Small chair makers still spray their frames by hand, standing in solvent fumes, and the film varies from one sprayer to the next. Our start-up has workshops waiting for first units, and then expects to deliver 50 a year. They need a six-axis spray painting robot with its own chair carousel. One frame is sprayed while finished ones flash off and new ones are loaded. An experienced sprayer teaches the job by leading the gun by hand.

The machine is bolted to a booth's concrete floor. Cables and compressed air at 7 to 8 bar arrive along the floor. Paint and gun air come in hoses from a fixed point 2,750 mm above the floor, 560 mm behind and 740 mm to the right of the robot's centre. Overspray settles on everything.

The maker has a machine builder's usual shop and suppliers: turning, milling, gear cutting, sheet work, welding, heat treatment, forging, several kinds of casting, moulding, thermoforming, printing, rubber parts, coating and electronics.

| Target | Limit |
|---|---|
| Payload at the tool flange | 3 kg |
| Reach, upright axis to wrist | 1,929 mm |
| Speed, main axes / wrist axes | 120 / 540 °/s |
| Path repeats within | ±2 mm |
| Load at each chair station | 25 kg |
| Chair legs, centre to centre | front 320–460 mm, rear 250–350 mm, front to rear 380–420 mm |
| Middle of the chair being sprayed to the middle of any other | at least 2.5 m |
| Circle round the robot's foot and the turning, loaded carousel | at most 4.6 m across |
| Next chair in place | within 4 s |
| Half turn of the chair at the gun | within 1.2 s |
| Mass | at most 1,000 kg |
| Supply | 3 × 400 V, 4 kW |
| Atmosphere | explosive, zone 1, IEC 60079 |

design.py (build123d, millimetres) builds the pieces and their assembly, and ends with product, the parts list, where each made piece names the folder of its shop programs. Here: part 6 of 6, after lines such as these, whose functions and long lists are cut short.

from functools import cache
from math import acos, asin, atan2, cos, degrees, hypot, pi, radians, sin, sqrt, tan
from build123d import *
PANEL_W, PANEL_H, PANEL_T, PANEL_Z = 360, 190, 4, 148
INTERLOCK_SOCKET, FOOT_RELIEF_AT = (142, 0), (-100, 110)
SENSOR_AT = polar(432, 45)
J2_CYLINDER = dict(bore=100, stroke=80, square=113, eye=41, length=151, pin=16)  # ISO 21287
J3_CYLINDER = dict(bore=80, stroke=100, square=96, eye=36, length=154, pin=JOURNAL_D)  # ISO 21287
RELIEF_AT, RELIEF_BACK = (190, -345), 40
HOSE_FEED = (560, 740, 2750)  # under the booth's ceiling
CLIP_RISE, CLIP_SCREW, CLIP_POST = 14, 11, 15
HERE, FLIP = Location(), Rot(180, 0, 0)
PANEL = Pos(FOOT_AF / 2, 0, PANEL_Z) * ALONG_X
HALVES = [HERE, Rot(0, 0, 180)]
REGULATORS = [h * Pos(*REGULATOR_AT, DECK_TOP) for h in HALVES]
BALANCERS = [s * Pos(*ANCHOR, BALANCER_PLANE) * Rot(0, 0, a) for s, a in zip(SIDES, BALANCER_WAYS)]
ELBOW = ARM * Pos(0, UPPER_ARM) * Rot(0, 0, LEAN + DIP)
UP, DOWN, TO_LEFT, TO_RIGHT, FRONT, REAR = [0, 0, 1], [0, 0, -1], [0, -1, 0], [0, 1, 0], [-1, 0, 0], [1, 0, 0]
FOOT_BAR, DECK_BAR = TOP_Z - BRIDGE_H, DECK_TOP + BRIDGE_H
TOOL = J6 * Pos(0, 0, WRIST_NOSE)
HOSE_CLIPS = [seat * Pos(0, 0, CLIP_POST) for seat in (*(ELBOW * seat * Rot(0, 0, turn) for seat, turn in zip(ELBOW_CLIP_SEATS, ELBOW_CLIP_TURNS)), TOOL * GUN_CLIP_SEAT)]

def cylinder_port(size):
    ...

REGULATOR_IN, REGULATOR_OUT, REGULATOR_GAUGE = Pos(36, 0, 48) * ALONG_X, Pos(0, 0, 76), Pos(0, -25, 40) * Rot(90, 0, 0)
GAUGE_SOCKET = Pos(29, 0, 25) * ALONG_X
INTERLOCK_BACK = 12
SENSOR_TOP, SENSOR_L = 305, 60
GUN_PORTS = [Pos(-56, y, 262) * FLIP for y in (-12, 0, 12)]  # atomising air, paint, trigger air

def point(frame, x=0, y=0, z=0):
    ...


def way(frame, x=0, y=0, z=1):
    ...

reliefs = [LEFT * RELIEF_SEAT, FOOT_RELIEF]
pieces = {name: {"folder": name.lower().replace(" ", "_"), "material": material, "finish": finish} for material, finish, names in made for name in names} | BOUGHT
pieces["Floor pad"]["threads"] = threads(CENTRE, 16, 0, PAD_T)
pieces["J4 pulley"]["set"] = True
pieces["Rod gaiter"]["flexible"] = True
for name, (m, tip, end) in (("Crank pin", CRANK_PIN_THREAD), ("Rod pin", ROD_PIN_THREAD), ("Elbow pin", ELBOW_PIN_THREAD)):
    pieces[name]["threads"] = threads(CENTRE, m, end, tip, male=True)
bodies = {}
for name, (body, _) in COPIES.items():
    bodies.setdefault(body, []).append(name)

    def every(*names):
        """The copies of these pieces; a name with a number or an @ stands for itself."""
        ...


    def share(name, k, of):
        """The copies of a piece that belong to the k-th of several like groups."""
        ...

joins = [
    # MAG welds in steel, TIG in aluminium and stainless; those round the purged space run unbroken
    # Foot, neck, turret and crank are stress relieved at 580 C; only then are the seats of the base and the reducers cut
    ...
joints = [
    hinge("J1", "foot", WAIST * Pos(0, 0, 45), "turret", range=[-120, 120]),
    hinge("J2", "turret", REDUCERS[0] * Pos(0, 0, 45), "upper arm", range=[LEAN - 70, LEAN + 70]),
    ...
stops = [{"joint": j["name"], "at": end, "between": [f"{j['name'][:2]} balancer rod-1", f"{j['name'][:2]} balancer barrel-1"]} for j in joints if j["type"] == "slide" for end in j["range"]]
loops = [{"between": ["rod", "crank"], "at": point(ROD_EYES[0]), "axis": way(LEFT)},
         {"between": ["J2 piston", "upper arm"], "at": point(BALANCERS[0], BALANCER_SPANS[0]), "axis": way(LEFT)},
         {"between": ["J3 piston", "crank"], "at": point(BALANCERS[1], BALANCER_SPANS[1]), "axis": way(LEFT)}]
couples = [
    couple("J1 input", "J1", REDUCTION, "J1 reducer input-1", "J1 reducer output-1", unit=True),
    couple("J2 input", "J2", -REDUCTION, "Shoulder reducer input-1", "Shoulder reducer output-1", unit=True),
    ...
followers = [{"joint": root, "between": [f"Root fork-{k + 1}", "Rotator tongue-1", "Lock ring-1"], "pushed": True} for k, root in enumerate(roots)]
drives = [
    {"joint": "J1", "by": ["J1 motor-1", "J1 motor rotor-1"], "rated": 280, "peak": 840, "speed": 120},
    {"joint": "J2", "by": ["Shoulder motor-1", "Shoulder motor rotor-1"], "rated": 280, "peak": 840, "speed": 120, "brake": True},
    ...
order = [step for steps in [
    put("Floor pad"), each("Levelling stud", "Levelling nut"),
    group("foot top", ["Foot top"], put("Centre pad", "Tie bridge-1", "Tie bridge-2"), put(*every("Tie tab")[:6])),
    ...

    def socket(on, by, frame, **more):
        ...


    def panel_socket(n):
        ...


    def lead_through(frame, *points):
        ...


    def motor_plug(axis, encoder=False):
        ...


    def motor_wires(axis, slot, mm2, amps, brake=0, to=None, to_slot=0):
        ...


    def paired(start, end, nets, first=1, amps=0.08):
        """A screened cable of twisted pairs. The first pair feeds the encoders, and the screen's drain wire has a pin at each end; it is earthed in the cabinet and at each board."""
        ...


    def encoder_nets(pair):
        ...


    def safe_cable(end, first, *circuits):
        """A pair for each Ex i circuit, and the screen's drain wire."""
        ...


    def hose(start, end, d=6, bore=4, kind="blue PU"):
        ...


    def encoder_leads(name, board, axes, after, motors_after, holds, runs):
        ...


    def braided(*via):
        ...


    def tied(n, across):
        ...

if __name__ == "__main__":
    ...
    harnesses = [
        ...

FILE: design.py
        {"name": "Interlocks", "after": "Hatch screw-4",
         "ends": {"socket": socket("Interlock socket-1", "M23 19", PANEL * Pos(*INTERLOCK_SOCKET, PANEL_T - INTERLOCK_BACK) * FLIP),
                  "home": socket("Home sensor-1", "M12 4", Pos(*SENSOR_AT, SENSOR_TOP - SENSOR_L) * FLIP),
                  **{f"outlet {n}": socket(f"Relief valve-{n}", "M12 5", reliefs[n - 1] * Pos(0, 0, -RELIEF_BACK) * FLIP) for n in (1, 2)},
                  **{f"gauge {n}": socket(f"Pressure gauge-{n}", "M8 3", REGULATORS[n - 1] * REGULATOR_GAUGE * GAUGE_SOCKET, keyed="numbered sleeves") for n in (1, 2)}},
         "holds": {"panel": tied(3, 14), "foot": tied(6, 11), "deck": tied(9, 11), "split": {"at": [28, 130, 792], "along": [0.4, 0.85, -0.35]}},
         "runs": [["socket", 148, "panel", 380, [130, 75, 100], [30, 32, 105], "foot", 565, "deck"],
                  ["panel", 370, [195, 130, 150], [200, 200, 135], [285, 285, 135], "home"], ["panel", 310, [195, 125, 135], [215, 160, 112], [280, 135, 110], "outlet 2"],
                  ["deck", 415, [10, -20, 805], [20, -130, 770], [-25, -240, 695], "gauge 1"], ["deck", 140, [10, 65, 795], "split", 203, [55, 235, 705], "gauge 2"],
                  ["split", 218, [110, 182, 755], "outlet 1"]],
         "cables": [safe_cable("gauge 1", 1, "J2_AIR"), safe_cable("gauge 2", 4, "J3_AIR"), safe_cable("home", 7, "HOME"),
                    safe_cable("outlet 1", 10, "TURRET_PRESSURE", "TURRET_FLOW"), safe_cable("outlet 2", 15, "FOOT_PRESSURE", "FOOT_FLOW")]},
        encoder_leads("Turret encoders", "Encoder board-1", ("J1", "J2", "J3"), "Board screw-4", "Board screw-4",
                      {"gather": {"at": [22, -120, DECK_BAR + 5], "along": TO_RIGHT}, "tie": tied(8, 10)},
                      [*([f"in{n + 1}", length, "gather"] for n, length in enumerate((105, 115, 130))), ["gather", 140, [40, -68, 745], "J2"],
                       ["gather", 113, "tie", 168, [20, 80, 760], "J1"], ["tie", 210, [10, 60, 738], [-45, 62, 757], "J3"]]),
        encoder_leads("Wrist encoders", "Encoder board-2", ("J6", "J5", "J4"), "Board screw-8", "Wrist motor screw-12", {},
                      [[f"in{n}", length, point(ELBOW, x, 230, 155), f"J{7 - n}"] for n, length, x in ((1, 210, 90), (2, 170, -10), (3, 165, -88))]),
        *({"name": f"{axis} balancer hose", "after": "Board screw-4",
           "ends": {"regulator": socket(f"Regulator-{k + 1}", "fitting", REGULATORS[k] * REGULATOR_OUT), "cylinder": socket(f"{axis} balancer barrel-1", "fitting", BALANCERS[k] * cylinder_port(size))},
           "runs": [["regulator", 195, point(HALVES[k], -130, -215, 800), "cylinder"]], "cables": [hose("regulator", "cylinder", 10, 7)]}
          for k, (axis, size) in enumerate((("J2", J2_CYLINDER), ("J3", J3_CYLINDER)))),
        {"name": "Carousel", "after": "Rotator motor screw-4",
         "ends": {"power": panel_socket(2), "signals": panel_socket(4), **{axis: motor_plug(axis) for axis in ("CAR", "ROT")}, **{f"{axis} encoder": motor_plug(axis, True) for axis in ("CAR", "ROT")}},
         "holds": {"panel": tied(2, 13), "split": tied(5, 13)},
         "runs": [braided("power", 153, "panel", 270, "split"), ["signals", 158, "panel"],
                  braided("split", 340, [-130, 112, 150], [-240, 115, 168], "CAR"), ["split", 385, [-130, 122, 140], [-270, 125, 160], "CAR encoder"],
                  braided("split", 310, [-70, 115, 160], [-150, 170, 180], [-135, 220, 192], "ROT"), ["split", 240, [-60, 115, 170], [-125, 155, 195], "ROT encoder"]],
         "wires": motor_wires("CAR", 0, 0.75, 2.2, 0.45) + motor_wires("ROT", 1, 0.5, 1.3, 0.3),
         "cables": [paired("signals", "CAR encoder", encoder_nets("CAR_SD")), paired("signals", "ROT encoder", encoder_nets("ROT_SD"), 7)]},
        # Paint, atomising air and trigger air drop from the booth's ceiling. The slack for J1 to J3 hangs in a loop on the upper arm's right.
        # The slack for J4 to J6 hangs between the elbow's clip and the stay's eye, in which the hoses slide and turn.
        {"name": "Gun hoses", "after": "Hose clip screw-3",
         "ends": {"booth": {"by": "open", "at": list(HOSE_FEED), "out": [-0.9, 0, -0.44], "pitch": 7}, "gun": socket("Spray gun-1", "fitting", TOOL * GUN_PORTS[1] * Rot(0, 0, 90), pitch=12)},
         "holds": {name: {"by": f"Hose clip-{n + 1}", "at": point(clip, 0, CLIP_SCREW, CLIP_RISE), "along": way(clip, 0, 1, 0)} for n, (name, clip) in enumerate(zip(("elbow", "elbow back", "gun arm"), HOSE_CLIPS))},
         "runs": [["booth", 2850, [410, 740, 2680], [325, 730, 2400], [330, 690, 1610], [350, 485, 1290], [290, 290, 1610], [290, 250, 2080], [300, 150, 2255], "elbow back", 365, *lead_through(ELBOW, (55, 340, 30), (-60, 345, 20)), "elbow",
                   1530, *lead_through(ELBOW, (-220, 205, 160), (-260, 155, 325), (-330, 95, 465), (-435, 55, 465), (-520, 40, 340), (-570, 35, 275), (-615, 35, 260), (-905, 0, 180), (-1120, -10, 115)), "gun arm", 182, "gun"]],
         "cables": [hose("booth", "gun", kind="white PU"), hose("booth", "gun", 6, 3, "white earthed high-pressure PTFE"), hose("booth", "gun")]},
    ]

    product = {
        "name": "Spray painting robot with chair carousel",
        "yearly": 50,
        "pieces": pieces,
        "bodies": bodies,
        "joins": joins,
        "joints": joints,
        "stops": stops,
        "loops": loops,
        "couples": couples,
        "followers": followers,
        # A gaiter's cuff and its clip swing with the barrel, up to 47 mm along the mouth and 23 mm down; the folds take that up
        "bends": [pair for n, axis in ((1, "J2"), (2, "J3")) for pair in ([f"Rod wiper-{n}", f"{axis} balancer rod-1"],
                  *([f"Rod gaiter-{n}", other] for other in (f"{axis} balancer rod-1", f"{axis} balancer barrel-1", f"Gaiter clip-{n}")))],
        "drives": drives,
        "tools": [{"on": "Tool flange-1", "at": point(TOOL), "payload_kg": 3}],
        "harnesses": harnesses,
        "order": order,
        "stands": False,  # anchored inside a fenced booth, which guards the arm, the beams and their chains
        "mounted": every("Floor pad"),
        "carries": [{"on": share("Spike", k, 3), "newtons": 250} for k in range(3)],
        "show": [
            {"move": {"J1": -8, "J2": 4, "J3": 14, "J4": -34, "J5": 12, "J6": 90}, "seconds": 1.0},
            {"move": {"J1": 6, "J2": 22, "J3": 17, "J4": -45, "J5": -20, "J6": 90}, "seconds": 1.0},
            {"move": {"J1": -10, "J2": -6, "J3": 12, "J4": -30, "J5": 18, "J6": 0, "rotator": 540}, "seconds": 1.4},
            {"move": {"J1": 0, "J2": 20, "J3": -34, "J4": 40, "J5": 0, "J6": -90, "rotator": 1080}, "seconds": 1.4},
            {"move": {"J2": 0, "J3": -8, "J4": 0, "J6": 0, "carousel": 120}, "seconds": 3.0},
        ],
        "spec": {"grams": 820000, "volts": 400, "watts": 4000},
    }
